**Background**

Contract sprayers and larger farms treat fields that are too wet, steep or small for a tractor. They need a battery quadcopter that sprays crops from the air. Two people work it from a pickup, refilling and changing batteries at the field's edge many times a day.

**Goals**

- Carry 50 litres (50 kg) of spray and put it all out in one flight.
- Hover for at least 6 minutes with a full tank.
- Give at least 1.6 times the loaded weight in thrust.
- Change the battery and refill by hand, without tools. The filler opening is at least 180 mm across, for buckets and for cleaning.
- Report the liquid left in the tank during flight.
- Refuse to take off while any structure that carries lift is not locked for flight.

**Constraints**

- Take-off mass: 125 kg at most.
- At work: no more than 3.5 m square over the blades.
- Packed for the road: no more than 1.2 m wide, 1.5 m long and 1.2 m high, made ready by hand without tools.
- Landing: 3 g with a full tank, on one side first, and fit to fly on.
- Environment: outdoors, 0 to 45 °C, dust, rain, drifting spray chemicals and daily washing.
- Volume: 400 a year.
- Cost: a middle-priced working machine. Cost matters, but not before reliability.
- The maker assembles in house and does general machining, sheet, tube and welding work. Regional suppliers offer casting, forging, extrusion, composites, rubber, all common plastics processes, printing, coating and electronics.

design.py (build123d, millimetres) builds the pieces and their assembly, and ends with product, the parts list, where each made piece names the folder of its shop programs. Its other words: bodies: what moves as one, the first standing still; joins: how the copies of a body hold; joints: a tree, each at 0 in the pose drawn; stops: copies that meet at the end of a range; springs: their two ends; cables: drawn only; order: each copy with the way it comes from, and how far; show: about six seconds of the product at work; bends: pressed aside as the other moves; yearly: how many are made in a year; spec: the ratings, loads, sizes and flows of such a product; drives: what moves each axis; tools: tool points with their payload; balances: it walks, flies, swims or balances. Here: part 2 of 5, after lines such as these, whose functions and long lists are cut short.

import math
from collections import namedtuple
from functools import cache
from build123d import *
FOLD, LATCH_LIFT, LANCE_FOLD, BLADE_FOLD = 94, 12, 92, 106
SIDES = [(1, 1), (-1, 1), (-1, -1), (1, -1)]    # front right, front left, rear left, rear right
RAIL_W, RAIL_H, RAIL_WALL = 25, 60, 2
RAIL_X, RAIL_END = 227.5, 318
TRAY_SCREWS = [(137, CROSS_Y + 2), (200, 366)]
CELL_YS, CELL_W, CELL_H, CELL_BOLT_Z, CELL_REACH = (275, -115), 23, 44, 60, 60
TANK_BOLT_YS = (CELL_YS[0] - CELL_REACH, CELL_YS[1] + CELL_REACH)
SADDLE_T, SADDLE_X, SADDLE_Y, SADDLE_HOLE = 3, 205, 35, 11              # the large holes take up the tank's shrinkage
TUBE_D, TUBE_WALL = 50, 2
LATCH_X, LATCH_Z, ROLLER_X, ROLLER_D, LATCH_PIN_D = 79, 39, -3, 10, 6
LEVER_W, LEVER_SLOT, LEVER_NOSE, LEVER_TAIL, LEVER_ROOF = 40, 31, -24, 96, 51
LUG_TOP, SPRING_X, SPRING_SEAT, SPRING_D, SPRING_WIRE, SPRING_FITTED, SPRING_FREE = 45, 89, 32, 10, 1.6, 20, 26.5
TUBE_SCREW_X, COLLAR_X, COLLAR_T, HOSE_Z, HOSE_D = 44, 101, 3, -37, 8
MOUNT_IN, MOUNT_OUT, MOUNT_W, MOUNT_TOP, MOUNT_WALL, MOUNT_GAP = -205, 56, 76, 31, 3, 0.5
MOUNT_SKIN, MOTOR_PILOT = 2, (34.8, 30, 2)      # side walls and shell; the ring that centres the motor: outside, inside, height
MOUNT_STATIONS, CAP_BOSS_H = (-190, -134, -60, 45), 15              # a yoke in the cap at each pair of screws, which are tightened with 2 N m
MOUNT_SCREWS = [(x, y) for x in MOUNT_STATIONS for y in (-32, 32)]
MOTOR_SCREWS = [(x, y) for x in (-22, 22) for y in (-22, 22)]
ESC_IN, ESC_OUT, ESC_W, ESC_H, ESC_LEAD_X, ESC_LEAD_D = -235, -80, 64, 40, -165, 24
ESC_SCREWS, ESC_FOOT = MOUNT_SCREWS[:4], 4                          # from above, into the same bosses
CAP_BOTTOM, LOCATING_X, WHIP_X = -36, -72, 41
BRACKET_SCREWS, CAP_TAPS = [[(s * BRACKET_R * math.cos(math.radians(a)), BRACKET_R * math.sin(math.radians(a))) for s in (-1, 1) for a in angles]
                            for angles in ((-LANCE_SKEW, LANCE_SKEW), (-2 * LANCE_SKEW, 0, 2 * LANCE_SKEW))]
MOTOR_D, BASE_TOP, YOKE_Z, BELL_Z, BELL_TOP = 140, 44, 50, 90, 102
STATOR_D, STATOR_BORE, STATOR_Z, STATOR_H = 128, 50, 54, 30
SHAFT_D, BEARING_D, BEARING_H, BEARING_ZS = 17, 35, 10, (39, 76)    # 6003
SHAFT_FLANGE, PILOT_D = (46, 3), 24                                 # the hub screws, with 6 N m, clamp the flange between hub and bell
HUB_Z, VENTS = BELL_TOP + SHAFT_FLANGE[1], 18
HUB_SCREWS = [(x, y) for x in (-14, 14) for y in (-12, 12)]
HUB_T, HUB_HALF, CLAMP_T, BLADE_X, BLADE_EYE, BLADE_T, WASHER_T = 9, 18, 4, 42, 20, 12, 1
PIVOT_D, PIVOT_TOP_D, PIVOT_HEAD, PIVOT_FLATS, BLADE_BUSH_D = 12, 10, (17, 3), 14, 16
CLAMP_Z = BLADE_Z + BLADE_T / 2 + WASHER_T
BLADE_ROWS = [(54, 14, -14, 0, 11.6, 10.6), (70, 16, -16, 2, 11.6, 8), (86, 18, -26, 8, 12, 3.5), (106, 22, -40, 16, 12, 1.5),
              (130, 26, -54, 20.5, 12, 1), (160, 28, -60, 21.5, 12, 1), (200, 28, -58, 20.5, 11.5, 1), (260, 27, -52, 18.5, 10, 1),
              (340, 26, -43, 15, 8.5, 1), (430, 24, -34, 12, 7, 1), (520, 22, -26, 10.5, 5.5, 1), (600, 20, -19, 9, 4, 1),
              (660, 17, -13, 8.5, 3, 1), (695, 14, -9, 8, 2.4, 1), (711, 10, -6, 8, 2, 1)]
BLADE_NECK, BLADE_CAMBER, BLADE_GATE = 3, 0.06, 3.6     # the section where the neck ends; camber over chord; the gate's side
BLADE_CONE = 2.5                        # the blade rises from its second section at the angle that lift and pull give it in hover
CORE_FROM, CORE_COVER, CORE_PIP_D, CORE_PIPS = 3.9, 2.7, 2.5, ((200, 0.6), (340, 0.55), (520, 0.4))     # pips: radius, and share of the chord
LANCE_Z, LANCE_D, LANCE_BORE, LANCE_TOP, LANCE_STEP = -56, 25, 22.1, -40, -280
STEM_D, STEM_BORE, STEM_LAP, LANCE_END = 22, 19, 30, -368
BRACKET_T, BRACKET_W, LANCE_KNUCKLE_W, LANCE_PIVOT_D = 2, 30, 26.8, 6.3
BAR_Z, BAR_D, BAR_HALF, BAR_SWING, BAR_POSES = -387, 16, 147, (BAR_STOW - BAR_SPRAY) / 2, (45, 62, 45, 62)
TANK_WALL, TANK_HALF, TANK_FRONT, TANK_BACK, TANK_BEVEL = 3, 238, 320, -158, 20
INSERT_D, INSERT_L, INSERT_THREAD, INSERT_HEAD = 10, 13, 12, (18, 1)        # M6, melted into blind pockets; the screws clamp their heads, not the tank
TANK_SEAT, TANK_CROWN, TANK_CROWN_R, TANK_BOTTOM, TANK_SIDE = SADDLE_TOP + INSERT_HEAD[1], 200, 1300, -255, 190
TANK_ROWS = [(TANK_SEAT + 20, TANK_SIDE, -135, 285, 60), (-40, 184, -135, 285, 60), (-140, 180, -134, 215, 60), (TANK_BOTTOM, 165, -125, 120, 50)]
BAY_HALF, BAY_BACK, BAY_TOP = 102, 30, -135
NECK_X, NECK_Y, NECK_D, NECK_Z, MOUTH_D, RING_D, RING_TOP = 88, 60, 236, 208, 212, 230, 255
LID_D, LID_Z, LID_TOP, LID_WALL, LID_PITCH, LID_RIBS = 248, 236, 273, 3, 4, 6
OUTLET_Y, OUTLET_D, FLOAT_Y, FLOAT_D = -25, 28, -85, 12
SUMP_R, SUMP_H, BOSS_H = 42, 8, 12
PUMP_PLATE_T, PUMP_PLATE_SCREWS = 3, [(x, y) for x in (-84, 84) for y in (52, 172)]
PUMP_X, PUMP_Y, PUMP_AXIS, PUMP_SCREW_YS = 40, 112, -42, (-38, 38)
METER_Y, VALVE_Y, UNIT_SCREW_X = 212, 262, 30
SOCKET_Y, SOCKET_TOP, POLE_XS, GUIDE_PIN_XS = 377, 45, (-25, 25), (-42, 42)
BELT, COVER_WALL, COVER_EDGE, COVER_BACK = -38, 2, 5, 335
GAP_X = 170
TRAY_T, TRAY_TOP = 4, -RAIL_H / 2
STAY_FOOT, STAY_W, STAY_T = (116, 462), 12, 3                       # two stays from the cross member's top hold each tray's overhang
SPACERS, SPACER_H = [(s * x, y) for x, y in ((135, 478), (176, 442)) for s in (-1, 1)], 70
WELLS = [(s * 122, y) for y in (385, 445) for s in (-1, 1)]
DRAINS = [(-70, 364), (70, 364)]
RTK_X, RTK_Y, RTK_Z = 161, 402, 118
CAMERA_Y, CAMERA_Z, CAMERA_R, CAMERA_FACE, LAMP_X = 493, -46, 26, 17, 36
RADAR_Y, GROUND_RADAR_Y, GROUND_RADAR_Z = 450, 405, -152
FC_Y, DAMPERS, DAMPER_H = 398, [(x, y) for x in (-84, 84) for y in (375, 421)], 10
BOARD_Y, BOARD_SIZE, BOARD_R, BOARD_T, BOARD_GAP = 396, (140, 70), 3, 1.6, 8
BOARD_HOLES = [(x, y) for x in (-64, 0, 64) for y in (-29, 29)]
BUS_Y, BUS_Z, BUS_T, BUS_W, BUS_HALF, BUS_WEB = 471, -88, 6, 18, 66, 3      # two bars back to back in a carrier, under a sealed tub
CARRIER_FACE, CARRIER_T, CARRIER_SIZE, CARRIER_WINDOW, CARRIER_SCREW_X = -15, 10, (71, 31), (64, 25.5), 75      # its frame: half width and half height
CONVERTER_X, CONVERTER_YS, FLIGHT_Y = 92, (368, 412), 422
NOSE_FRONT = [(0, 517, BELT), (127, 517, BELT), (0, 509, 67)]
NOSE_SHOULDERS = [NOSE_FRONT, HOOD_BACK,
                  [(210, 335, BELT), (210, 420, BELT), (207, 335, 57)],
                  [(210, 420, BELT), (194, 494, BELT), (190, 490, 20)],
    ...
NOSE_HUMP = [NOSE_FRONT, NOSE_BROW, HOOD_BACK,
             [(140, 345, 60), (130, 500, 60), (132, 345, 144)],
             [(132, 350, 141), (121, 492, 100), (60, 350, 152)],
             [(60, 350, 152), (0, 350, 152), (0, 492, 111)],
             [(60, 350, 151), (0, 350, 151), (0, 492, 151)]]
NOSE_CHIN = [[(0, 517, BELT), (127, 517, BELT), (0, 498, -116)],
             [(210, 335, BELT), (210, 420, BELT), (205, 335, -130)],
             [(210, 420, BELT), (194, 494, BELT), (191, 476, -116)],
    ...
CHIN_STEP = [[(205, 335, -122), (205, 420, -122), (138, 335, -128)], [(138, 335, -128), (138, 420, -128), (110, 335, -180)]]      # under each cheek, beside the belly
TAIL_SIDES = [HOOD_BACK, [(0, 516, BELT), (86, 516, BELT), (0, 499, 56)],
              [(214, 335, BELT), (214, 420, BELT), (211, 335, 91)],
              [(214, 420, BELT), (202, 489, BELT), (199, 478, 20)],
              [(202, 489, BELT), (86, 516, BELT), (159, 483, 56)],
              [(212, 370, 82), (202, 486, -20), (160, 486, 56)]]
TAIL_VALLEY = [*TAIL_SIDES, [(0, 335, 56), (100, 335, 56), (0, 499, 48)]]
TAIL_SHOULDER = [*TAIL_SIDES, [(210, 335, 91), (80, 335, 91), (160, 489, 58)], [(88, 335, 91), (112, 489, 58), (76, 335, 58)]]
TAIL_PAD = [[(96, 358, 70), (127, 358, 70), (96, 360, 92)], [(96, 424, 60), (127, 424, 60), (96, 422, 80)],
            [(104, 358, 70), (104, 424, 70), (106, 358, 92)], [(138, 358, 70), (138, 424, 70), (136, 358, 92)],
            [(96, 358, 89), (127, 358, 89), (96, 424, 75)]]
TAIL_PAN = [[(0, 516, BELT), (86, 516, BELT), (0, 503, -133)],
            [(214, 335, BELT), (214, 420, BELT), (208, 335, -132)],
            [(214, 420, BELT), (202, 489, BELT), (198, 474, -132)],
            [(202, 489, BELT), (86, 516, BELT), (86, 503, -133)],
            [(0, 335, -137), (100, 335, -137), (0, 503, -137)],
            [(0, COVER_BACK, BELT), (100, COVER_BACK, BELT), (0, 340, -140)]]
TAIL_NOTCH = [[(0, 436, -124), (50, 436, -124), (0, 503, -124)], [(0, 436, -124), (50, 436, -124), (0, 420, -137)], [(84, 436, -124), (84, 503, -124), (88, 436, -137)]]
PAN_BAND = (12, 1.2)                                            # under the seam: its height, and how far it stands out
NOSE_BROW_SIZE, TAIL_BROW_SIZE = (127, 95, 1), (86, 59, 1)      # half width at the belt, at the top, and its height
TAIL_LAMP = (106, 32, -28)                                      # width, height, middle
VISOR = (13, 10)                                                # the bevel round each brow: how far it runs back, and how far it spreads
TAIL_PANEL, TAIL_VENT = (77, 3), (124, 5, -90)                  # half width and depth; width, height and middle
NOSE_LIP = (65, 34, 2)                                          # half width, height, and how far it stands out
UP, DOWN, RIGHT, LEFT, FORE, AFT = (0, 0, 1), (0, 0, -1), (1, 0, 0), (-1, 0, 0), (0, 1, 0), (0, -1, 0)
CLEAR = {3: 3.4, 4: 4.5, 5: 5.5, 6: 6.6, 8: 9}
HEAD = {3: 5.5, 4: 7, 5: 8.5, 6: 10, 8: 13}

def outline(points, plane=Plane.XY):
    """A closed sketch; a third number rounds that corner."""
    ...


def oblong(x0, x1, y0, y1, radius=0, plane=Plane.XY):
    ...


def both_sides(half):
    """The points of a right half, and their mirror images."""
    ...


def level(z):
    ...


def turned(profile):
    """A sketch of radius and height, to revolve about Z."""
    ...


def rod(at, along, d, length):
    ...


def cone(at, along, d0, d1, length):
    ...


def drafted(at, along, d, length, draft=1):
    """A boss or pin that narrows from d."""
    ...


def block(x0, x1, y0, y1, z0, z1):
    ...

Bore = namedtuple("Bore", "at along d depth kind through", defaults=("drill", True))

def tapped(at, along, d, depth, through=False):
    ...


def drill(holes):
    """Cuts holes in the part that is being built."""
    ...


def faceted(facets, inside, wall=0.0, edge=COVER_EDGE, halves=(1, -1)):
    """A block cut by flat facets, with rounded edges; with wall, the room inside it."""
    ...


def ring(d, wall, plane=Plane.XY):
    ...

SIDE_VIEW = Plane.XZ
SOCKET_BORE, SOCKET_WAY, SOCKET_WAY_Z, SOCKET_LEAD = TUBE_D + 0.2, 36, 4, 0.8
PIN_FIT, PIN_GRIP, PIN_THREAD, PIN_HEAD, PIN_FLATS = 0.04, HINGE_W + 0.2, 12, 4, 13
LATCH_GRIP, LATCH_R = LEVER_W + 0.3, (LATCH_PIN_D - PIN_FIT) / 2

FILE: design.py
LATCH_PIN = [(0, 2), (4.5, 2), (5, 1.5), (5, 0), (LATCH_R, 0), (LATCH_R, -LATCH_GRIP), (2.5, -LATCH_GRIP), (2.5, -LATCH_GRIP - 0.75),      # groove for DIN 6799 5
             (LATCH_R, -LATCH_GRIP - 0.75), (LATCH_R, -LATCH_GRIP - 2.2), (LATCH_R - 0.5, -LATCH_GRIP - 2.7), (0, -LATCH_GRIP - 2.7)]
ROLLER_L, ROLLER_BORE = LEVER_SLOT - 0.6, LATCH_PIN_D + 0.05


def make_latch_pin():
    with BuildPart() as pin:
        revolve(turned(LATCH_PIN), Axis.Z)
    return pin.part


def make_latch_roller():
    with BuildPart() as roller:
        extrude(ring(ROLLER_D, (ROLLER_D - ROLLER_BORE) / 2), ROLLER_L)
    return roller.part


def make_latch_spring():
    with BuildPart() as spring:
        extrude(ring(SPRING_D, SPRING_WIRE), SPRING_FITTED)
    return spring.part


def make_hose_collar():
    """A ring on the arm tube, with an eye for the hose."""
    with BuildPart() as collar:
        with BuildSketch():
            Circle(TUBE_D / 2 + 5)
            with Locations((0, HOSE_Z), (0, TUBE_D / 2 + 6)):
                Circle(HOSE_D / 2 + 4)
            fillet(vertices().filter_by(lambda v: 3 < abs(v.X) < 8 and abs(v.Y) < 34 and abs(math.hypot(v.X, v.Y) - TUBE_D / 2 - 5) < 0.01), 2)
            Circle(SOCKET_BORE / 2, mode=Mode.SUBTRACT)
            with Locations((0, HOSE_Z)):
                Circle(HOSE_D / 2 + 0.5, mode=Mode.SUBTRACT)
        extrude(amount=COLLAR_T)
    return collar.part


# ---------------------------------------------------------------- motor mount
MOUNT_RIBS, CAP_BOSSES = (-150, -115, -75, -40, 0, 34), [*[(x, y, 4) for x, y in CAP_TAPS], (LOCATING_X, 0, 5), (WHIP_X, 0, 6)]
MOUNT_HOLES = [*[tapped((x, y, MOUNT_GAP), UP, 4, 11) for x, y in MOUNT_SCREWS],
               *[Bore((x, y, MOUNT_TOP), DOWN, CLEAR[6], MOUNT_WALL + 1) for x, y in MOTOR_SCREWS],
               *[tapped((x, y, MOUNT_TOP), DOWN, 4, 10) for x, y in ESC_SCREWS]]
CAP_RIBS, MOTOR_RIBS, CAP_SEAT = (MOUNT_IN + 4, -162, -100), (-14, 18), -MOUNT_GAP - CAP_BOSS_H
CAP_HOLES = [*[Bore((x, y, -MOUNT_GAP), DOWN, CLEAR[4], CAP_BOSS_H) for x, y in MOUNT_SCREWS],
             *[tapped((x, y, CAP_BOTTOM), UP, d, 12, not y) for x, y, d in CAP_BOSSES]]


def tube_room():
    return rod((MOUNT_IN - 20, 0, 0), RIGHT, TUBE_D, MOUNT_OUT - MOUNT_IN + 40)


def mount_skin():
    with BuildPart() as skin:
        extrude(oblong(MOUNT_IN, MOUNT_OUT, -MOUNT_W / 2, MOUNT_W / 2, 8, level(MOUNT_GAP)), MOUNT_TOP - MOUNT_GAP, taper=2)
        fillet(skin.edges().group_by(Axis.Z)[-1], 3)
    return skin.part


def make_motor_mount(holes=True):
    """A die-cast tub, open below; its ends and ribs sit on the tube."""
    w, h = MOUNT_W / 2, MOUNT_TOP - MOUNT_GAP
    with BuildPart() as mount:
        add(mount_skin())
        for x0, x1 in zip((MOUNT_IN + MOUNT_SKIN / 2, *MOUNT_RIBS), (*MOUNT_RIBS, MOUNT_OUT - MOUNT_SKIN / 2)):
            with BuildPart(mode=Mode.SUBTRACT) as pocket:
                extrude(oblong(x0 + MOUNT_SKIN / 2, x1 - MOUNT_SKIN / 2, MOUNT_SKIN - w, w - MOUNT_SKIN, 6, level(MOUNT_GAP)), h - MOUNT_WALL, taper=2)
                fillet(pocket.edges().group_by(Axis.Z)[-1], 1)
        for x, y in MOUNT_SCREWS:
            inner, outer = y - math.copysign(4, y), math.copysign(w - 1.7, y)
            extrude(outline([(x - 4.1, outer), (x - 4, inner, 3.5), (x + 4, inner, 3.5), (x + 4.1, outer)], level(MOUNT_GAP)), h - 2, taper=-1)
        extrude([oblong(x - 2, x + 2, s * (w - 1.9), s * (w + 1.5), 1.2, level(MOUNT_GAP)) for x in (*MOUNT_STATIONS, *MOTOR_RIBS) for s in (-1, 1)], h - 4, taper=1.5)
        outside, inside, high = MOTOR_PILOT
        revolve(turned([(outside / 2, MOUNT_TOP), (outside / 2 - 0.05, MOUNT_TOP + high - 0.5), (outside / 2 - 0.5, MOUNT_TOP + high),
                        (inside / 2 + 0.3, MOUNT_TOP + high), (inside / 2, MOUNT_TOP)]), Axis.Z)
        add([tube_room(), drafted((ESC_LEAD_X, 0, MOUNT_TOP - MOUNT_WALL), UP, ESC_LEAD_D, MOUNT_WALL, 3)], mode=Mode.SUBTRACT)
        if holes:
            drill(MOUNT_HOLES)
    return mount.part


def make_mount_cap(holes=True):
    """The ribbed half shell under the tube, with bosses for the lance and the antenna."""
    w, r = MOUNT_W / 2, TUBE_D / 2 + MOUNT_SKIN
    with BuildPart() as cap:
        add(rod((MOUNT_IN + 4, 0, 0), RIGHT, 2 * r, MOUNT_OUT - MOUNT_IN - 8))
        for x, half in (*[(x, 1.2) for x in CAP_RIBS + MOTOR_RIBS], *[(x, 2.5) for x in MOUNT_STATIONS]):
            revolve(outline([(x - half - 1.4, r - 3), (x + half + 1.4, r - 3), (x + half, r + 5), (x - half, r + 5)]), Axis.X)
        split(bisect_by=level(-MOUNT_GAP), keep=Keep.BOTTOM)
        extrude(oblong(MOUNT_IN, MOUNT_OUT, -w, w, 8, level(-MOUNT_GAP)), -MOUNT_SKIN, taper=2)
        for x, y in MOUNT_SCREWS:
            inner, outer = math.copysign(20, y), y + math.copysign(5, y)
            extrude(outline([(x - 5, inner), (x - 5, outer, 4.5), (x + 5, outer, 4.5), (x + 5, inner)], level(-MOUNT_GAP)), -CAP_BOSS_H, taper=2)
        add([drafted((x, y, CAP_BOTTOM), UP, d + 4, 22 if y else 12, -1.5) for x, y, d in CAP_BOSSES])
        add([tube_room(), *[drafted((x, y, CAP_BOTTOM), UP, d - 1, 8, 2) for x, y, d in CAP_BOSSES],
             *[drafted((x, y, CAP_SEAT), UP, 4.2, CAP_BOSS_H) for x, y in MOUNT_SCREWS]], mode=Mode.SUBTRACT)
        if holes:
            drill(CAP_HOLES)
    return cap.part


# ---------------------------------------------------------------- motor and propeller
HUB_TOP, SEAT_R = BEARING_ZS[1] + BEARING_H, BEARING_D / 2 - 0.015      # the outer rings of the 6003 C3 bearings stay tight up to 95 C
PRELOAD_H, JOURNAL_D = 1.5, SHAFT_D - 0.02      # the inner rings slide on the shaft, and a wave spring loads the pair
BASE_OUTSIDE = [(36, MOUNT_TOP), (66, 42), (66, BASE_TOP), (27, BASE_TOP), (27, STATOR_Z), (STATOR_BORE / 2 - 0.02, STATOR_Z),
                (STATOR_BORE / 2 - 0.02, HUB_TOP - 1), (STATOR_BORE / 2 - 1, HUB_TOP)]
BASE_RELIEF = (21, BEARING_ZS[0] + BEARING_H + 3, BEARING_ZS[1] - 3)    # between the bearings' shoulders: radius, from and to
BASE_INSIDE = [(BEARING_D / 2 + 0.5, HUB_TOP), (SEAT_R, HUB_TOP - 0.5), (SEAT_R, BEARING_ZS[1]), (15.5, BEARING_ZS[1]), (15.5, BEARING_ZS[0] + BEARING_H),
               (SEAT_R, BEARING_ZS[0] + BEARING_H), (SEAT_R, MOUNT_TOP + 0.5), (BEARING_D / 2 + 0.5, MOUNT_TOP)]
BASE_HOLES = [tapped((x, y, MOUNT_TOP), UP, 6, BASE_TOP - MOUNT_TOP, True) for x, y in MOTOR_SCREWS]
WINDOW_R, WINDOW_L, WINDOW_W, LEAD_NOTCH = 50.5, 24, 12, 16
WINDOW_ANGLES = [180 + k * 360 / VENTS for k in range(2, VENTS - 1)]


def make_motor_base():
    """A vented dish with the stator's seat and both bearing seats."""
    with BuildPart() as base:
        revolve(turned(BASE_OUTSIDE + BASE_INSIDE), Axis.Z)
        add(rod((0, 0, BASE_RELIEF[1]), UP, 2 * BASE_RELIEF[0], BASE_RELIEF[2] - BASE_RELIEF[1]), mode=Mode.SUBTRACT)
        with BuildSketch(level(MOUNT_TOP)):
            with Locations([Rot(0, 0, angle) * Pos(WINDOW_R, 0) for angle in WINDOW_ANGLES]):
                SlotOverall(WINDOW_L, WINDOW_W)
            add(oblong(-80, -41, -LEAD_NOTCH, LEAD_NOTCH, 6))       # for the three phase leads
        extrude(amount=BASE_TOP - MOUNT_TOP, mode=Mode.SUBTRACT)
        drill(BASE_HOLES)
    return base.part


SPIGOT_R, SPIGOT_Z, VENT_TOP, VENT_W = MOTOR_D / 2 - 2.53, BELL_Z - 4, 95, 12
BELL_PAD, BELL_ROOFS = (23, HUB_TOP + PRELOAD_H), [(57, 99), (64, 97)]      # radius and height of the underside's steps
BELL_TOP_SIDE = [(MOTOR_D / 2, BELL_Z), (MOTOR_D / 2, 98), (MOTOR_D / 2 - 1, 99), (56, BELL_TOP), (SHAFT_D / 2 + 0.8, BELL_TOP), (SHAFT_D / 2, BELL_TOP - 0.8)]
BELL_UNDERSIDE = [(SHAFT_D / 2, BELL_PAD[1]), BELL_PAD, (BELL_PAD[0], BELL_ROOFS[0][1]), BELL_ROOFS[0], (BELL_ROOFS[0][0], BELL_ROOFS[1][1]), BELL_ROOFS[1],
                  (BELL_ROOFS[1][0], SPIGOT_Z), (SPIGOT_R, SPIGOT_Z), (SPIGOT_R, BELL_Z)]
BELL_HOLES = [tapped((x, y, BELL_PAD[1]), UP, 5, BELL_TOP - BELL_PAD[1], True) for x, y in HUB_SCREWS]


def make_motor_bell():
    """The rotor's cap; the slots in its rim pump air through the windings."""
    with BuildPart() as bell:
        revolve(turned(BELL_TOP_SIDE + BELL_UNDERSIDE), Axis.Z)
        with BuildSketch(level(SPIGOT_Z)):
            with PolarLocations(67, VENTS):
                Rectangle(12, VENT_W)
        extrude(amount=VENT_TOP - SPIGOT_Z, mode=Mode.SUBTRACT)
        drill(BELL_HOLES)
    return bell.part


SHAFT_END, SHAFT_PILOT, PRESS = BEARING_ZS[0] - 4, HUB_Z + 3, 0.04
SHAFT_BORE = Bore((0, 0, SHAFT_END), UP, 11, 58, "drill", False)
FLANGE_HOLES = [Bore((x, y, HUB_Z), DOWN, CLEAR[5], SHAFT_FLANGE[1]) for x, y in HUB_SCREWS]
SHAFT = [(0, SHAFT_PILOT), (PILOT_D / 2 - 0.5, SHAFT_PILOT), (PILOT_D / 2, SHAFT_PILOT - 0.5), (PILOT_D / 2, HUB_Z), (SHAFT_FLANGE[0] / 2, HUB_Z),
         (SHAFT_FLANGE[0] / 2, BELL_TOP), ((SHAFT_D + PRESS) / 2, BELL_TOP), ((SHAFT_D + PRESS) / 2, BELL_PAD[1] + 0.5),
         (JOURNAL_D / 2, BELL_PAD[1]), (JOURNAL_D / 2, BEARING_ZS[0] - 0.1), (8.1, BEARING_ZS[0] - 0.1), (8.1, BEARING_ZS[0] - 1.2),      # groove for DIN 471 17
         (JOURNAL_D / 2, BEARING_ZS[0] - 1.2), (JOURNAL_D / 2, SHAFT_END + 0.8), (JOURNAL_D / 2 - 0.8, SHAFT_END), (0, SHAFT_END)]


def make_motor_shaft():
    """Its flange takes the rotor's thrust and tilting moment straight from the hub. The press seat only centres the bell; two studs line up the holes as it goes in."""
    with BuildPart() as shaft:
        revolve(turned(SHAFT), Axis.Z)
        drill([SHAFT_BORE, *FLANGE_HOLES])
    return shaft.part


PILLAR, HUB_H, HUB_BORE, PIVOT_SINK = BLADE_X - BLADE_EYE - 2, CLAMP_Z - HUB_Z, PILOT_D + 0.08, PIVOT_HEAD[1] + 0.2
HUB_HOLES = [*[Bore((x, y, HUB_H), DOWN, CLEAR[5], HUB_H) for x, y in HUB_SCREWS], *[Bore((x, 0, HUB_T), DOWN, PIVOT_D, HUB_T, "ream") for x in (-BLADE_X, BLADE_X)]]
CLAMP_HOLES = [Bore((x, 0, CLAMP_T), DOWN, PIVOT_TOP_D, CLAMP_T, "ream") for x in (-BLADE_X, BLADE_X)]


def hub_outline():
    reach = BLADE_X + 15
    return outline(both_sides([(PILLAR, -HUB_HALF), (reach, -13, 11), (reach, 13, 11), (PILLAR, HUB_HALF)]))


def head_pockets():
    """In the hub's underside; they keep the blade pins from turning."""
    return [oblong(x - 10, x + 10, -PIVOT_FLATS / 2 - 0.1, PIVOT_FLATS / 2 + 0.1, 4.5) for x in (-BLADE_X, BLADE_X)]


def make_blade_hub():
    with BuildPart() as hub:
        extrude(hub_outline(), HUB_T)
        extrude(oblong(-PILLAR, PILLAR, -HUB_HALF, HUB_HALF), HUB_H)
        extrude(head_pockets(), PIVOT_SINK, mode=Mode.SUBTRACT)
        drill([*HUB_HOLES, Bore((0, 0, 0), UP, HUB_BORE, HUB_H)])
    return hub.part


def make_blade_clamp():
    with BuildPart() as clamp:
        extrude(hub_outline(), CLAMP_T)
        drill([*[Bore((x, y, 0), UP, CLEAR[5], CLAMP_T) for x, y in HUB_SCREWS], *CLAMP_HOLES])
    return clamp.part


PIVOT_STEP, PIVOT_R, PIVOT_TOP_R = HUB_H - PIVOT_SINK, (PIVOT_D - PIN_FIT) / 2, (PIVOT_TOP_D - PIN_FIT) / 2
PIVOT_GRIP = PIVOT_STEP + CLAMP_T - 0.2
BLADE_PIN = [(0, PIVOT_GRIP + PIN_THREAD), (3, PIVOT_GRIP + PIN_THREAD), (4, PIVOT_GRIP + PIN_THREAD - 1), (4, PIVOT_GRIP), (PIVOT_TOP_R - 0.4, PIVOT_GRIP),
             (PIVOT_TOP_R, PIVOT_GRIP - 0.4), (PIVOT_TOP_R, PIVOT_STEP), (PIVOT_R - 0.3, PIVOT_STEP), (PIVOT_R, PIVOT_STEP - 0.3), (PIVOT_R, 0),
             (PIVOT_HEAD[0] / 2, 0), (PIVOT_HEAD[0] / 2, 0.5 - PIVOT_HEAD[1]), (PIVOT_HEAD[0] / 2 - 0.5, -PIVOT_HEAD[1]), (0, -PIVOT_HEAD[1])]


def make_blade_pin():
    """It fits the reamed hub below the blade and the reamed clamp above it; its nut draws the clamp on to its shoulder."""
    with BuildPart() as pin:
        revolve(turned(BLADE_PIN), Axis.Z)
        add([block(-10, 10, y, y + 3, -PIVOT_HEAD[1], 0) for y in (PIVOT_FLATS / 2, -PIVOT_FLATS / 2 - 3)], mode=Mode.SUBTRACT)
    return pin.part


def blade_thickness(row, t):
    """At that share of the chord; it is thickest at a quarter, which keeps the mass near the lift."""
    thick, land = row[4:]
    return land + (thick - land) * 3.08 * math.sqrt(t) * (1 - t) ** 1.5


def blade_point(row, hand, t, side=0):
    """On a section's back (side 1), face (-1) or mean line (0)."""
    radius, lead, trail, pitch = row[:4]
    y, rise = lead + (trail - lead) * t, max(radius - BLADE_ROWS[1][0], 0) * math.tan(math.radians(BLADE_CONE))
    mean = rise + (y + 8) * math.tan(math.radians(pitch)) + BLADE_CAMBER * min(pitch / 7, 1) * (lead - trail) * 4 * t * (1 - t)
    return Vector(radius - BLADE_X, hand * y, mean + side * blade_thickness(row, t) / 2)


def blade_line(row, hand, side, start=0, end=1):
    """Points from the leading to the trailing edge."""
    return [blade_point(row, hand, start + (end - start) * t, side) for t in (0, 0.04, 0.14, 0.3, 0.5, 0.7, 0.87, 1)]


def blade_spline(points):
    return Edge.make_spline(points, parameters=[0, 0.06, 0.16, 0.32, 0.51, 0.7, 0.87, 1])


def blade_layer(hand, spans, share, eye):
    """An eye, and a loft through that share of each section's thickness; with the bush's bore, and a stub where the gate is cut off."""
    sections, h, gate = [], share * BLADE_T / 2, BLADE_GATE / 2
    for row, span in zip(BLADE_ROWS, spans):
        back, face = blade_line(row, hand, share, *span), blade_line(row, hand, -share, *span)
        sections.append(Face(Wire([blade_spline(back), Edge.make_line(back[-1], face[-1]), blade_spline(face), Edge.make_line(face[0], back[0])])))
    with BuildPart() as layer:
        loft(sections[:BLADE_NECK + 1])
        loft(sections[BLADE_NECK:], ruled=share < 1)
        revolve(turned([(0, h), (eye - 0.2, h), (eye, 0), (eye - 0.2, -h), (0, -h)]), Axis.Z)
        add(block(-eye, 1 - eye, -gate, gate, -gate, gate))
        add(rod((0, 0, -h), UP, BLADE_BUSH_D, 2 * h), mode=Mode.SUBTRACT)
    return layer.part


@cache
def blade_skin(hand):
    """About its pivot, pointing to +x; hand 1 turns anticlockwise."""
    return blade_layer(hand, [(0, 1)] * len(BLADE_ROWS), 1, BLADE_EYE)


def core_spans():
    """Where the core begins and ends on each section's chord."""
    spans = []
    for row in BLADE_ROWS:
        margin = CORE_COVER / (row[1] - row[2])
        thick = [n / 100 for n in range(100) if margin <= n / 100 <= 1 - margin and blade_thickness(row, n / 100) >= CORE_FROM]
        spans += [(thick[0], thick[-1])] if thick else []
    return spans


@cache
def core_layer(hand):
    """With pips that stand out on both sides, and hold it in the second mould."""
    rows = {row[0]: row for row in BLADE_ROWS}
    with BuildPart() as core:
        add(blade_layer(hand, core_spans(), 1 / 3, BLADE_EYE - CORE_COVER))
        add([drafted(blade_point(rows[radius], hand, t), way, CORE_PIP_D, BLADE_T) for radius, t in CORE_PIPS for way in (UP, DOWN)])
    return core.part


def blade_core(hand):
    with BuildPart() as core:
        add(core_layer(hand))
        add(blade_skin(hand), mode=Mode.INTERSECT)
    return core.part


def gate_rest():
    """What the cutter leaves of the core's gate."""
    end, gate = CORE_COVER - BLADE_EYE, BLADE_GATE / 2
    return block(end - 0.1, end, -gate, gate, -gate, gate)


def blade(hand):
    with BuildPart() as part:
        add(blade_skin(hand))
        add([core_layer(hand), gate_rest()], mode=Mode.SUBTRACT)
    return part.part


def make_blade_core_ccw():
    return blade_core(1)


def make_blade_core_cw():
    return blade_core(-1)


def make_blade_bush():
    with BuildPart() as bush:
        extrude(ring(BLADE_BUSH_D, (BLADE_BUSH_D - PIVOT_D - 0.02) / 2), BLADE_T / 2, both=True)
    return bush.part


def make_blade_ccw():
    return blade(1)


def make_blade_cw():
    return blade(-1)


# ---------------------------------------------------------------- lance
BRACKET_TOP = CAP_BOTTOM - LANCE_Z
HEEL = BRACKET_TOP - BRACKET_T
CHEEK = [(-72, BRACKET_TOP - 2 * BRACKET_T), (-72, 4, 2), (-40, 2, 4), (-40, -14, 4), (-70, -20, 2), (-70, -28, 2), (8, -28, 10), (30, 2, 8),
         (30, BRACKET_TOP - 2 * BRACKET_T)]
CHEEK_WINDOW = [(-34, -20, 4), (-16, -20, 4), (-16, 6, 4), (-34, 6, 4)]
BRACKET_HOLES = [Bore((x, y, BRACKET_TOP), DOWN, CLEAR[4], BRACKET_T) for x, y in BRACKET_SCREWS]


def make_lance_bracket():
    """A channel under the motor, about the lance's pivot."""
    t, w = BRACKET_T, BRACKET_W / 2
    with BuildPart() as bracket:
        extrude(outline(both_sides([(w + t, -40), (w + t, BRACKET_TOP, 2 * t)]) + both_sides([(w, -40), (w, HEEL, t)])[::-1], Plane.YZ.offset(-80)), 120)
        extrude(outline([*CHEEK, (CHEEK[-1][0], BRACKET_TOP), (CHEEK[0][0], BRACKET_TOP)], SIDE_VIEW), w + t, both=True, mode=Mode.INTERSECT)
        extrude(outline(CHEEK_WINDOW, SIDE_VIEW), w + t, both=True, mode=Mode.SUBTRACT)
        drill([Bore((0, w + t, 0), AFT, LANCE_PIVOT_D, 2 * (w + t)), *BRACKET_HOLES])
    return bracket.part


SPIGOT_L, KNUCKLE_HALF = 28, 13
KNUCKLE_HOLES = [Bore((0, LANCE_KNUCKLE_W / 2, 0), AFT, 6.1, LANCE_KNUCKLE_W), Bore((0, 0, LANCE_TOP - SPIGOT_L), UP, 18, 54, "drill", False)]


def make_lance_knuckle():
    """Its two heels meet the bracket when the lance hangs and when it is folded."""
    def heel(x, z):
        turn = math.radians(LANCE_FOLD)
        return x * math.cos(turn) - z * math.sin(turn), x * math.sin(turn) + z * math.cos(turn)

    with BuildPart() as knuckle:
        extrude(outline([(KNUCKLE_HALF, LANCE_TOP), (KNUCKLE_HALF, HEEL), (-HEEL * math.tan(math.radians(LANCE_FOLD / 2)), HEEL, HEEL), heel(-KNUCKLE_HALF, HEEL),
                         (-KNUCKLE_HALF, -20, 9), (-KNUCKLE_HALF, LANCE_TOP)], SIDE_VIEW), LANCE_KNUCKLE_W / 2, both=True)
        add(rod((0, 0, LANCE_TOP), DOWN, LANCE_BORE - 0.1, SPIGOT_L))
        drill(KNUCKLE_HOLES)
    return knuckle.part


TEE_TOP, TEE_R, TEE_WAY_X, TEE_WAY_D, TAIL_L, TAIL_THREAD = LANCE_END - BAR_Z, 16, -3.5, 5, 16, 12
TEE_END, TEE_RING_Z, TEE_RING, TEE_GROOVE, TEE_STOP_Z, TEE_SLOT = TEE_TOP + 28, TEE_TOP + 22, (16, 1.8), 2.4, TEE_TOP + 11, 7.2
TEE_SPIGOT = STEM_BORE / 2 - 0.05
STOP_SEAT, STOP_INSERT = TEE_SPIGOT - 0.75, (6, 6)      # the stop screw's flat, and its insert's diameter and length
BAR_SEAL_X, BAR_GROOVE_D, FEED_PIN_Z, FEED_PIN_L = 8.5, 19, 4, 12
TEE = [(0, TEE_END), (TEE_SPIGOT - 0.5, TEE_END), (TEE_SPIGOT, TEE_END - 0.5), (TEE_SPIGOT, TEE_TOP),
       (TEE_R - 4, TEE_TOP), (TEE_R, TEE_TOP - 7), (TEE_R, -13), (TEE_R + 1, -16), (TEE_R + 1, -34), (TEE_R - 7, -42), (0, -42)]
TEE_CROSS_HOLES = [Bore((TEE_R, 0, 0), LEFT, BAR_D + 0.1, 2 * TEE_R), Bore((TEE_SPIGOT, 0, TEE_STOP_Z), LEFT, HEAD[4] + 0.2, TEE_SPIGOT - STOP_SEAT, "flat", False),
                   Bore((STOP_SEAT, 0, TEE_STOP_Z), LEFT, *STOP_INSERT, "flat", False)]
TEE_HOLES = [Bore((TEE_WAY_X, 0, TEE_END), DOWN, TEE_WAY_D, TEE_END - 5), tapped((TEE_WAY_X, 0, TEE_END), DOWN, 6, TAIL_THREAD + 2)]


def bar_groove(x):
    """For an O-ring on the crossbar."""
    return rod((x - TEE_GROOVE / 2, 0, 0), RIGHT, BAR_GROOVE_D, TEE_GROOVE)


def make_lance_tee():
    """It swivels in the lance on an O-ring, and comes out with the hose's end when its stop screw is undone.
    The crossbar passes through two O-rings; a hollow pin in the waterway feeds it, and keeps it from sliding or turning."""
    with BuildPart() as tee:
        revolve(turned(TEE), Axis.Z)
        extrude(ring(STEM_BORE, (STEM_BORE - TEE_RING[0]) / 2, level(TEE_RING_Z)), TEE_GROOVE / 2, both=True, mode=Mode.SUBTRACT)
        drill(TEE_CROSS_HOLES + TEE_HOLES)
        add([bar_groove(x) for x in (-BAR_SEAL_X, BAR_SEAL_X)], mode=Mode.SUBTRACT)
    return tee.part


BAR_END, BAR_WALL = BAR_HALF - 8, 0.5
BAR_LEAD, BAR_LEAD_ANGLE = 0.3, 15      # ISO 3601-2 lead-in for the O-rings of tee and nozzles: its depth a side, and its angle to the axis
BAR_TIP_R, BAR_BLEND_R = 0.1, 2         # its two edges
BAR_LEAD_L = BAR_LEAD / math.tan(math.radians(BAR_LEAD_ANGLE))
BAR_HOLES = [Bore((TEE_WAY_X, 0, BAR_D / 2), DOWN, TEE_WAY_D + 0.2, 3)]

def make_crossbar():
    """Its feed hole passes one of the tee's O-rings, and is brushed smooth; it goes into the rings greased."""
    r, bore = BAR_D / 2, BAR_D / 2 - BAR_WALL
    with BuildPart() as bar:
        revolve(outline(both_sides([(BAR_END, bore), (BAR_END, r - BAR_LEAD, BAR_TIP_R), (BAR_END - BAR_LEAD_L, r, BAR_BLEND_R)])), Axis.X)
        drill(BAR_HOLES)
    return bar.part


# ---------------------------------------------------------------- tank
SUMP_Z = TANK_BOTTOM - SUMP_H
TANK_HOLES = [Bore((0, OUTLET_Y, SUMP_Z), UP, OUTLET_D, TANK_WALL + 1), Bore((0, FLOAT_Y, TANK_BOTTOM), UP, FLOAT_D, TANK_WALL + 1)]
MOUTH = Bore((NECK_X, NECK_Y, NECK_Z), DOWN, MOUTH_D, TANK_WALL + 1)
SADDLE_SCREWS = [(sx * SADDLE_X, TANK_BOLT_YS[sy < 0] + y) for sx, sy in SIDES for y in (-SADDLE_Y, SADDLE_Y)]
INSERTS = [*[(x, y, TANK_SEAT) for x, y in SADDLE_SCREWS], *[(x, y, BAY_TOP) for x, y in PUMP_PLATE_SCREWS]]


def tank_skin(wall):
    """The tank's outside, or with wall its room, before the neck is cut open."""
    rows = [*TANK_ROWS[:-1], [low + (high - low) * wall / (TANK_ROWS[-2][0] - TANK_BOTTOM) for high, low in zip(*TANK_ROWS[-2:])]]
    half, front, back = TANK_HALF - wall, TANK_FRONT - wall, TANK_BACK + wall
    with BuildPart() as head:
        extrude(outline([*both_sides([(half, back, 50 - wall), (half, front, 50 - wall), (92 + wall * 0.2, front, 60 - wall),
                                      (52 + wall * 0.2, front - 18, 60 + wall)]), (0, back + 10, 400 + wall)], level(TANK_SEAT + wall)), 200)
        add(rod((0, -400, TANK_CROWN - TANK_CROWN_R), FORE, 2 * (TANK_CROWN_R - wall), 800), mode=Mode.INTERSECT)
        chamfer(head.edges().filter_by(lambda e: e.bounding_box().min.Z > TANK_SEAT + 50), TANK_BEVEL - 0.6 * wall)
        fillet(head.edges().filter_by(lambda e: e.center().Z > TANK_SEAT + 50 and abs(e.tangent_at(0.5).Z) < 0.3), 12 - wall)
        fillet(head.edges().group_by(Axis.Z)[0], 8 - wall)
        with Locations((NECK_X, NECK_Y, 0)):
            add(Solid.revolve(turned([(0, 150), (LID_D / 2 + 8 - wall, 150), (LID_D / 2 - wall, NECK_Z - wall, 4 - wall), (0, NECK_Z - wall)]), 360, Axis.Z))
        fillet(head.edges(Select.NEW), 4 + wall)
    with BuildPart() as bay:        # for the pumps
        extrude(oblong(-BAY_HALF - wall, BAY_HALF + wall, BAY_BACK - wall, 400, 16 + wall, level(BAY_TOP + wall)), -200, taper=-2)
        fillet(bay.edges().group_by(Axis.Z)[-1], 8 + wall)
    with BuildPart() as body:
        loft([oblong(wall - w, w - wall, y0 + wall, y1 - wall * (1.25 if z < -50 else 1), r - wall, level(z)) for z, w, y0, y1, r in rows], ruled=True)
        fillet(body.edges().group_by(Axis.Z)[0], 22 - wall)
        add(bay.part, mode=Mode.SUBTRACT)
        fillet(body.edges(Select.NEW), 7 - wall)
        add(head.part)
        fillet(body.edges(Select.NEW), 4 + wall)
        add(cone((0, OUTLET_Y, TANK_BOTTOM + wall), DOWN, 2 * SUMP_R - 0.6 * wall, 2 * SUMP_R - 3 * SUMP_H - 0.6 * wall, SUMP_H))
        r, top = INSERT_D / 2 + wall, INSERT_L + 0.9 * wall
        boss = Solid.revolve(turned([(0, 0), (r + wall / 10, 0), (r - wall / 20, top, wall), (0, top)]), 360, Axis.Z)
        add([boss.moved(Location(at)) for at in INSERTS], mode=Mode.SUBTRACT)       # the wall closes over each insert's pocket
    return body.part


def make_tank():
    with BuildPart() as tank:
        add(tank_skin(0))
        add(tank_skin(TANK_WALL), mode=Mode.SUBTRACT)
        drill([*TANK_HOLES, MOUTH])
    return tank.part


INSERT_TAP = tapped((0, 0, INSERT_HEAD[1]), DOWN, 6, INSERT_THREAD, True)


def make_tank_insert():
    with BuildPart() as insert:
        add([rod((0, 0, 0), DOWN, INSERT_D, INSERT_L), rod((0, 0, 0), UP, *INSERT_HEAD)])
        drill([INSERT_TAP])
    return insert.part


SADDLE_IN = SADDLE_X - RAIL_X - CELL_W / 2          # from the cell's outer face
SADDLE_BOLT_Z = CELL_BOLT_Z - RAIL_H / 2 - CELL_H
SADDLE_PLAN = [(-2 * SADDLE_T, -14), (SADDLE_IN + 10, -SADDLE_Y - 10, 5), (SADDLE_IN - 10, -SADDLE_Y - 10, 8), (SADDLE_IN - 10, SADDLE_Y + 10, 8),
               (SADDLE_IN + 10, SADDLE_Y + 10, 5), (-2 * SADDLE_T, 14)]
SADDLE_FOOT = SADDLE_BOLT_Z - 9


def make_tank_saddle():
    """An angle under the tank's shoulder; it lies on the load cell's free end, and one screw holds it there from outside."""
    t, (start, half) = SADDLE_T, SADDLE_PLAN[-1]
    with BuildPart() as saddle:
        extrude(outline(SADDLE_PLAN), t)
        extrude(outline([(start, 0), (0, 0, t), (0, SADDLE_FOOT), (t, SADDLE_FOOT), (t, t, 2 * t), (start, t)], SIDE_VIEW), half, both=True)
        drill([Bore((0, 0, SADDLE_BOLT_Z), RIGHT, CLEAR[6], t), *[Bore((SADDLE_IN, y, 0), UP, SADDLE_HOLE, t) for y in (-SADDLE_Y, SADDLE_Y)]])
    return saddle.part


GASKET, GASKET_FITTED = (229.9, 242.6, 5), 3.7      # sponge, squeezed by a quarter when the lid's rim meets the ring
RING_STEP, RING_MINOR, RING_RELIEF, RING_LAND = NECK_Z + 3, RING_D - 1.08 * LID_PITCH, RING_TOP - 5, RING_TOP - 3.5
THREAD_END, RING_BORED, RING_BORE = RING_RELIEF - 14, RING_RELIEF - 20, MOUTH_D - 6.4


def make_neck_ring(blank=False):
    """Its spigot drops into the routed mouth, and its flange is welded on the flat round it; threaded 230 x 4 inside."""
    r, minor, rim = RING_D / 2, RING_MINOR / 2, LID_D / 2
    threaded = [(r + 0.4, RING_TOP), (r + 0.4, RING_RELIEF), (r, RING_RELIEF), (r, THREAD_END), (minor, THREAD_END), (minor, RING_BORED), (minor - 0.3, RING_BORED)]
    bore = [*([(minor - 0.05, RING_TOP)] if blank else threaded), (minor - 0.55, RING_STEP)]
    with BuildPart() as neck:
        revolve(turned([(NECK_D / 2 - 0.5, NECK_Z), (NECK_D / 2, RING_LAND), (rim - 3, RING_LAND), (rim - 2.8, LID_Z), (rim, LID_Z), (rim - 0.2, RING_TOP, 0.8), *bore,
                        (RING_BORE / 2 + 0.1, RING_STEP), (RING_BORE / 2, NECK_Z - TANK_WALL), (MOUTH_D / 2 - 0.8, NECK_Z - TANK_WALL), (MOUTH_D / 2 - 0.2, NECK_Z)]), Axis.Z)
    return neck.part


LID_SEAT, LID_SKIRT, LID_DISH, LID_DISH_R, LID_BAR = RING_TOP + GASKET_FITTED, RING_RELIEF - 13, 247, 76, 14
LID_TURNED, LID_STOCK = RING_TOP - 1, 0.25


def lid_skin(wall, blank=False):
    r, skirt = LID_D / 2, RING_D / 2
    with BuildPart() as skin:
        if wall:
            revolve(turned([(0, LID_SKIRT), (skirt - 4.5, LID_SKIRT), (skirt - 4.7, LID_SEAT), (98, LID_SEAT), (96, LID_TOP - wall),
                            (LID_DISH_R + 5, LID_TOP - wall),
                            (LID_DISH_R + 1, LID_DISH - wall, 8), (0, LID_DISH - wall)]), Axis.Z)
        else:
            side = [(skirt + 0.05, LID_SKIRT)] if blank else [(skirt, LID_SKIRT), (skirt, LID_TURNED), (skirt + 0.2, LID_TURNED)]
            revolve(turned([(0, LID_SKIRT), *side, (skirt + LID_STOCK, RING_TOP), (r, RING_TOP), (r - 0.1, LID_SEAT + LID_WALL, 2),
                            (100.5, LID_SEAT + LID_WALL), (98.5, LID_TOP, 2),
                            (LID_DISH_R + 2.5, LID_TOP, 2), (LID_DISH_R - 1.6, LID_DISH, 5), (0, LID_DISH)]), Axis.Z)
        extrude(outline(both_sides([(LID_BAR + 2 - wall, LID_SKIRT + 1), (LID_BAR - wall, LID_TOP - 1 - wall, 4 - wall)]), Plane.YZ), LID_DISH_R + 8, both=True)     # the grip
    return skin.part


def gasket_groove():
    inner, outer = RING_D / 2 + LID_STOCK, LID_D / 2 - 3
    return Solid.revolve(turned([(inner, RING_TOP), (outer + 0.1, RING_TOP), (outer, LID_SEAT), (inner + 0.1, LID_SEAT)]), 360, Axis.Z)


def make_lid(blank=False):
    """Its skirt is threaded 230 x 4, cut 0.3 deeper than standard for play on the flanks; three turns bring its rim down on the ring."""
    with BuildPart() as lid:
        add(lid_skin(0, blank))
        with BuildPart(mode=Mode.PRIVATE) as rib:
            extrude(oblong(92, LID_D / 2 + 5, -2.4, 2.4, 0, level(RING_TOP)), LID_TOP + 3 - RING_TOP, taper=1)
            add(Solid.extrude(outline([(114, LID_TOP + 4), (140, LID_TOP + 4), (140, LID_TOP - 10)], Plane.XZ.offset(5)), (0, 10, 0)), mode=Mode.SUBTRACT)
        with PolarLocations(0, LID_RIBS):
            add(rib.part)
        add([lid_skin(LID_WALL), gasket_groove(), rod((0, 0, LID_TOP), DOWN, 10, 5)], mode=Mode.SUBTRACT)
    return lid.part


PUMP_SCREWS = [(s * PUMP_X, PUMP_Y + y) for s in (-1, 1) for y in PUMP_SCREW_YS]
UNIT_SCREWS = [(s * UNIT_SCREW_X, y) for y in (METER_Y, VALVE_Y) for s in (-1, 1)]
PUMP_PLATE_HOLES, SINK_D = [Bore((x, y, PUMP_PLATE_T), DOWN, CLEAR[4], PUMP_PLATE_T) for x, y in PUMP_SCREWS + UNIT_SCREWS], 9


def make_pump_plate():
    with BuildPart() as plate:
        extrude(outline(both_sides([(93, 42, 8), (93, 185, 8), (48, 200, 8), (48, VALVE_Y + 14, 8)])), PUMP_PLATE_T)
        extrude([oblong(-26, 26, 56, 188, 8), oblong(-18, 18, 200, VALVE_Y, 8), *[oblong(s * 54, s * 80, 68, 156, 8) for s in (-1, 1)]], PUMP_PLATE_T, mode=Mode.SUBTRACT)
        drill([Bore((x, y, 0), UP, 8, PUMP_PLATE_T) for x, y in PUMP_PLATE_SCREWS])       # M6, with room for the tank's shrinkage
        add([cone(hole.at, DOWN, SINK_D, hole.d, (SINK_D - hole.d) / 2) for hole in PUMP_PLATE_HOLES], mode=Mode.SUBTRACT)
        drill(PUMP_PLATE_HOLES)
    return plate.part


# ---------------------------------------------------------------- covers and trays
SPACER_TOP, TRAY_UNDER = TRAY_TOP + SPACER_H, TRAY_TOP - TRAY_T


def brow(size, grow=0.0):
    """The step in the seam, where the lower cover rises round the camera or the tail lamp."""
    low, high, top = size
    return Solid.extrude(outline(both_sides([(low + grow, BELT - 20), (low + grow, BELT), (high + grow, top + grow)]), Plane.XZ.offset(-460)), (0, 140, 0))


def front_y(facet, z):
    """Where a facet that faces the end of the aircraft lies at that height."""
    (_, y0, z0), _, (_, y1, z1) = facet
    return y0 + (y1 - y0) * (z - z0) / (z1 - z0)


def visor(size, pan_front, wall):
    """The hood comes out to meet the lower cover's brow."""
    (low, high, top), (back, spread) = size, VISOR
    y0, y1 = front_y(pan_front, BELT), front_y(pan_front, top)
    return faceted([[(0, y1, top), (high, y1, top), (0, y1 - back, top + spread)],
                    [(low, y0, BELT), (high, y1, top), (high + spread, y1 - back, top + spread / 2)],
                    [(0, y1 + 2, BELT), (low, y1 + 2, BELT), (0, y1 + 1, top)],
                    [(0, y0 - 20, BELT), (low, y0 - 20, BELT), (0, y0 - 19, top)]], (0, y0, BELT), wall, 0)


def frame_gap():
    """Where the cross member and the corners pass under a hood."""
    return Solid.extrude(outline([(300, BELT - 1), (393, BELT - 1), (390, RAIL_H / 2 + 1), (300, RAIL_H / 2 + 1)], Plane.YZ.offset(-260)), (520, 0, 0))


@cache
def nose_hood_skin(wall):
    with BuildPart() as skin:
        add(faceted(NOSE_SHOULDERS, (0, 420, 0), wall, 0))
        add(faceted(NOSE_HUMP, (0, 420, 0), wall, 0))
        add(visor(NOSE_BROW_SIZE, NOSE_CHIN[0], wall))
        add([drafted((x, RTK_Y, RTK_Z - wall), DOWN, 50 - 2 * wall, 70, -6) for x in (-RTK_X, RTK_X)])
        split(bisect_by=level(BELT), keep=Keep.TOP)
    return skin.part


@cache
def tail_hood_skin(wall):
    half, depth = TAIL_PANEL
    panel = [[(x, y - depth, z) for x, y, z in TAIL_SIDES[1]], [(half, 510, 0), (half + 2, 520, 0), (half + 1, 501, 50)]]
    with BuildPart() as skin:
        add(faceted(TAIL_VALLEY, (0, 420, 0), wall, 0))
        add(faceted(panel, (0, 550, 0), -wall, -wall), mode=Mode.SUBTRACT)
        add(visor(TAIL_BROW_SIZE, TAIL_PAN[0], wall))
        for side in (1, -1):
            add(faceted(TAIL_SHOULDER, (side * 150, 420, 0), wall, 0, (side,)))
            add(faceted(TAIL_PAD, (side * 120, 390, 60), wall, 0, (side,)) & block(-200, 200, 300, 500, 60, 100))
        split(bisect_by=level(BELT), keep=Keep.TOP)
    return skin.part


def hood(skin, brow_size, openings):
    with BuildPart() as cover:
        add(skin(0))
        add(skin(COVER_WALL), mode=Mode.SUBTRACT)
        add([drafted((x, y, SPACER_TOP), UP, 8.6, 70, -0.5) & skin(COVER_WALL / 2) for x, y in SPACERS])
        add([rod((x, y, SPACER_TOP), UP, 5, 9) for x, y in SPACERS], mode=Mode.SUBTRACT)
        add([drafted((x, y, SPACER_TOP + 9), UP, 4.2, 60, 0.5) & skin(COVER_WALL + 0.5) for x, y in SPACERS], mode=Mode.SUBTRACT)
        add([frame_gap(), brow(brow_size, 0.3), *openings], mode=Mode.SUBTRACT)
    return cover.part


def nose_lip():
    """The drip edge over the camera."""
    half, z, proud = NOSE_LIP
    low, tip, high = (front_y(NOSE_FRONT, z - 2), z - 2), (front_y(NOSE_FRONT, z) + proud, z), (front_y(NOSE_FRONT, z + 10), z + 10)
    return faceted([[(0, *low), (half, *low), (0, *tip)], [(0, *tip), (half, *tip), (0, *high)], [(half, *low), (half, *high), (half - 3, *tip)],
                    [(x, y - 1, h) for x, y, h in NOSE_FRONT]], (0, tip[0] - 1, z), 0, 0)


def make_nose_hood():
    with BuildPart() as cover:
        add(hood(nose_hood_skin, NOSE_BROW_SIZE, [rod((x, RTK_Y, RTK_Z), DOWN, 12.2, COVER_WALL) for x in (-RTK_X, RTK_X)]))
        add(nose_lip())
    return cover.part


def battery_gap():
    """Where the battery's head and handle pass down through the tail hood."""
    return Solid.extrude_taper(outline(both_sides([(76, 300), (76, 402, 30)]), level(20)), (0, 0, 90), 2)


def make_tail_hood():
    return hood(tail_hood_skin, TAIL_BROW_SIZE, [battery_gap()])


def pan_skin(facets, brow_size, wall, recesses):
    (low, high, top), (band, proud) = brow_size, PAN_BAND
    with BuildPart() as skin:
        add(faceted(facets, (0, 420, -80), wall))
        if not wall:
            add(faceted(facets, (0, 420, -80), -proud) & (block(-300, 300, COVER_BACK + 20, 600, BELT - band, 100) - brow((low - band, high - band / 2, top - band))))
        add(block(-300, 300, 250, 600, -260, BELT) + brow(brow_size), mode=Mode.INTERSECT)
        add(recesses, mode=Mode.SUBTRACT)
        add([drafted((x, y, TRAY_UNDER - 3 + wall * 3 / COVER_WALL), DOWN, 11 + 1.8 * wall, 170, -0.6) for x, y in WELLS], mode=Mode.SUBTRACT)
    return skin.part


@cache
def chin_skin(wall):
    return pan_skin(NOSE_CHIN, NOSE_BROW_SIZE, wall, [faceted(CHIN_STEP, (side * 200, 420, -170), -wall, -wall, (side,)) for side in (1, -1)])


@cache
def tail_pan_skin(wall):
    step = [[(0, 500 - wall, -72 + wall), (50, 500 - wall, -72 + wall), (0, 484 - wall, -135)], [(0, 500, -72 + wall), (50, 500, -72 + wall), (0, 520, -66 + wall)],
            [(78 + wall, 480, -66), (78 + wall, 520, -66), (96 + wall, 480, -135)]]
    return pan_skin(TAIL_PAN, TAIL_BROW_SIZE, wall, [faceted(step, (0, 530, -120), 0, 0), faceted(TAIL_NOTCH, (0, 480, -140), -wall, -wall)])


def cable_gap(x, inset=0, y=320, depth=32):
    """A notch in a pan's back wall, for the harness."""
    half, floor = 32 - inset, BELT - 32 + inset
    return Solid.extrude(outline([(x - half, BELT + 1), (x - half + 3, floor, 6 - inset), (x + half - 3, floor, 6 - inset), (x + half, BELT + 1)],
                                 Plane.XZ.offset(-y)), (0, depth, 0))


def well_pins():
    return [drafted((x, y, TRAY_UNDER - 3), DOWN, 11, 10, -0.6) for x, y in WELLS]


def pan(skin, windows, bosses=()):
    with BuildPart() as cover:
        add(skin(0))
        add(skin(COVER_WALL), mode=Mode.SUBTRACT)
        add([drafted((x, y, TRAY_UNDER), DOWN, 11 + 1.8 * COVER_WALL, TRAY_UNDER - BELT, -0.6) for x, y in WELLS])       # screw wells
        add(well_pins(), mode=Mode.SUBTRACT)
        if bosses:
            add([drafted(at, DOWN, 7, 40, -0.5) & skin(COVER_WALL / 2) for at in bosses])
            add([drafted(at, DOWN, 2.9, 40, 0.5) & skin(COVER_WALL + 0.5) for at in bosses], mode=Mode.SUBTRACT)
        add([*windows, cable_gap(GAP_X), cable_gap(-GAP_X), *[rod((x, y, TRAY_UNDER), DOWN, CLEAR[4], 3) for x, y in WELLS]], mode=Mode.SUBTRACT)
        add([rod((x, y, -120), DOWN, 3, 70) for x, y in DRAINS], mode=Mode.SUBTRACT)
    return cover.part


def camera_window():
    r = 23
    return Solid.extrude(oblong(-LAMP_X - r - 1, LAMP_X + r + 1, CAMERA_Z - r - 1, CAMERA_Z + r + 1, r, Plane.XZ.offset(-500)), (0, 100, 0))


def lamp_window():
    w, h, z = TAIL_LAMP
    return Solid.extrude(oblong(-w / 2, w / 2, z - h / 2, z + h / 2, 5, Plane.XZ.offset(-505)), (0, 100, 0))


def tail_vent():
    """It airs the converters, from the shelter of the recess."""
    w, h, z = TAIL_VENT
    return Solid.extrude(oblong(-w / 2, w / 2, z - h / 2, z + h / 2, 2, Plane.XZ.offset(-488)), (0, 117, 0))


GROUND_RADAR_SCREWS = [(x, GROUND_RADAR_Y, GROUND_RADAR_Z) for x in (-48, 48)]


def make_nose_chin():
    return pan(chin_skin, [camera_window()], GROUND_RADAR_SCREWS)


def make_tail_pan():
    return pan(tail_pan_skin, [lamp_window(), tail_vent()])


TRAY_EDGE = [(116, 357, 6), (124, COVER_BACK, 3), (206, COVER_BACK), (206, 386, 4), (198, 420, 8), (184, 482, 8), (130, 498, 8)]
FRAME_SCREWS = [(s * x, y) for x, y in TRAY_SCREWS for s in (-1, 1)]
RADAR_SCREWS = [(x, RADAR_Y) for x in (-UNIT_SCREW_X, UNIT_SCREW_X)]
SOCKET_MOUNTS = [(x, SOCKET_Y + y) for x in (-59, 59) for y in (-7, 7)]
FLIGHT_SCREWS = [(x, FLIGHT_Y) for x in (-30, 30)]
CONVERTER_SCREWS = [(s * CONVERTER_X, y) for s in (-1, 1) for y in CONVERTER_YS]
CARRIER_SCREWS = [(x, BUS_Y) for x in (-CARRIER_SCREW_X, CARRIER_SCREW_X)]
STAY_SCREWS = [(s * STAY_FOOT[0], STAY_FOOT[1]) for s in (-1, 1)]
BOARD_POSTS = [(x, BOARD_Y + y) for x, y in BOARD_HOLES]
NOSE_TRAY_TAPS = [*[tapped((x, y, TRAY_T), DOWN, 4, TRAY_T, True) for x, y in WELLS + DAMPERS + STAY_SCREWS],
                  *[tapped((x, y, TRAY_T), DOWN, 3, TRAY_T, True) for x, y in BOARD_POSTS]]
TAIL_TRAY_TAPS = [tapped((x, y, TRAY_T), DOWN, 4, TRAY_T, True) for x, y in WELLS + CONVERTER_SCREWS + FLIGHT_SCREWS + SOCKET_MOUNTS + CARRIER_SCREWS + STAY_SCREWS]


def tray(edge, windows, holes):
    with BuildPart() as plate:
        extrude(outline(both_sides(edge)), TRAY_T)
        for x0, x1, y0, y1 in windows:
            extrude([oblong(s * x0, s * x1, y0, y1, 6) for s in ((1, -1) if x0 > 0 else (1,))], TRAY_T, mode=Mode.SUBTRACT)
        drill([*[Bore((x, y, 0), UP, CLEAR[5], TRAY_T) for x, y in FRAME_SCREWS],
               *[Bore((x, y, 0), UP, CLEAR[4], TRAY_T) for x, y in SPACERS + RADAR_SCREWS], *holes])
    return plate.part


def make_nose_tray():
    windows = [(8, 56, 366, 434), (131, 168, 370, 456), (94, 113, 366, 449), (174, 192, 378, 426)]
    return tray([*TRAY_EDGE, (104, 498, 4), (104, 464, 4)], windows, NOSE_TRAY_TAPS)
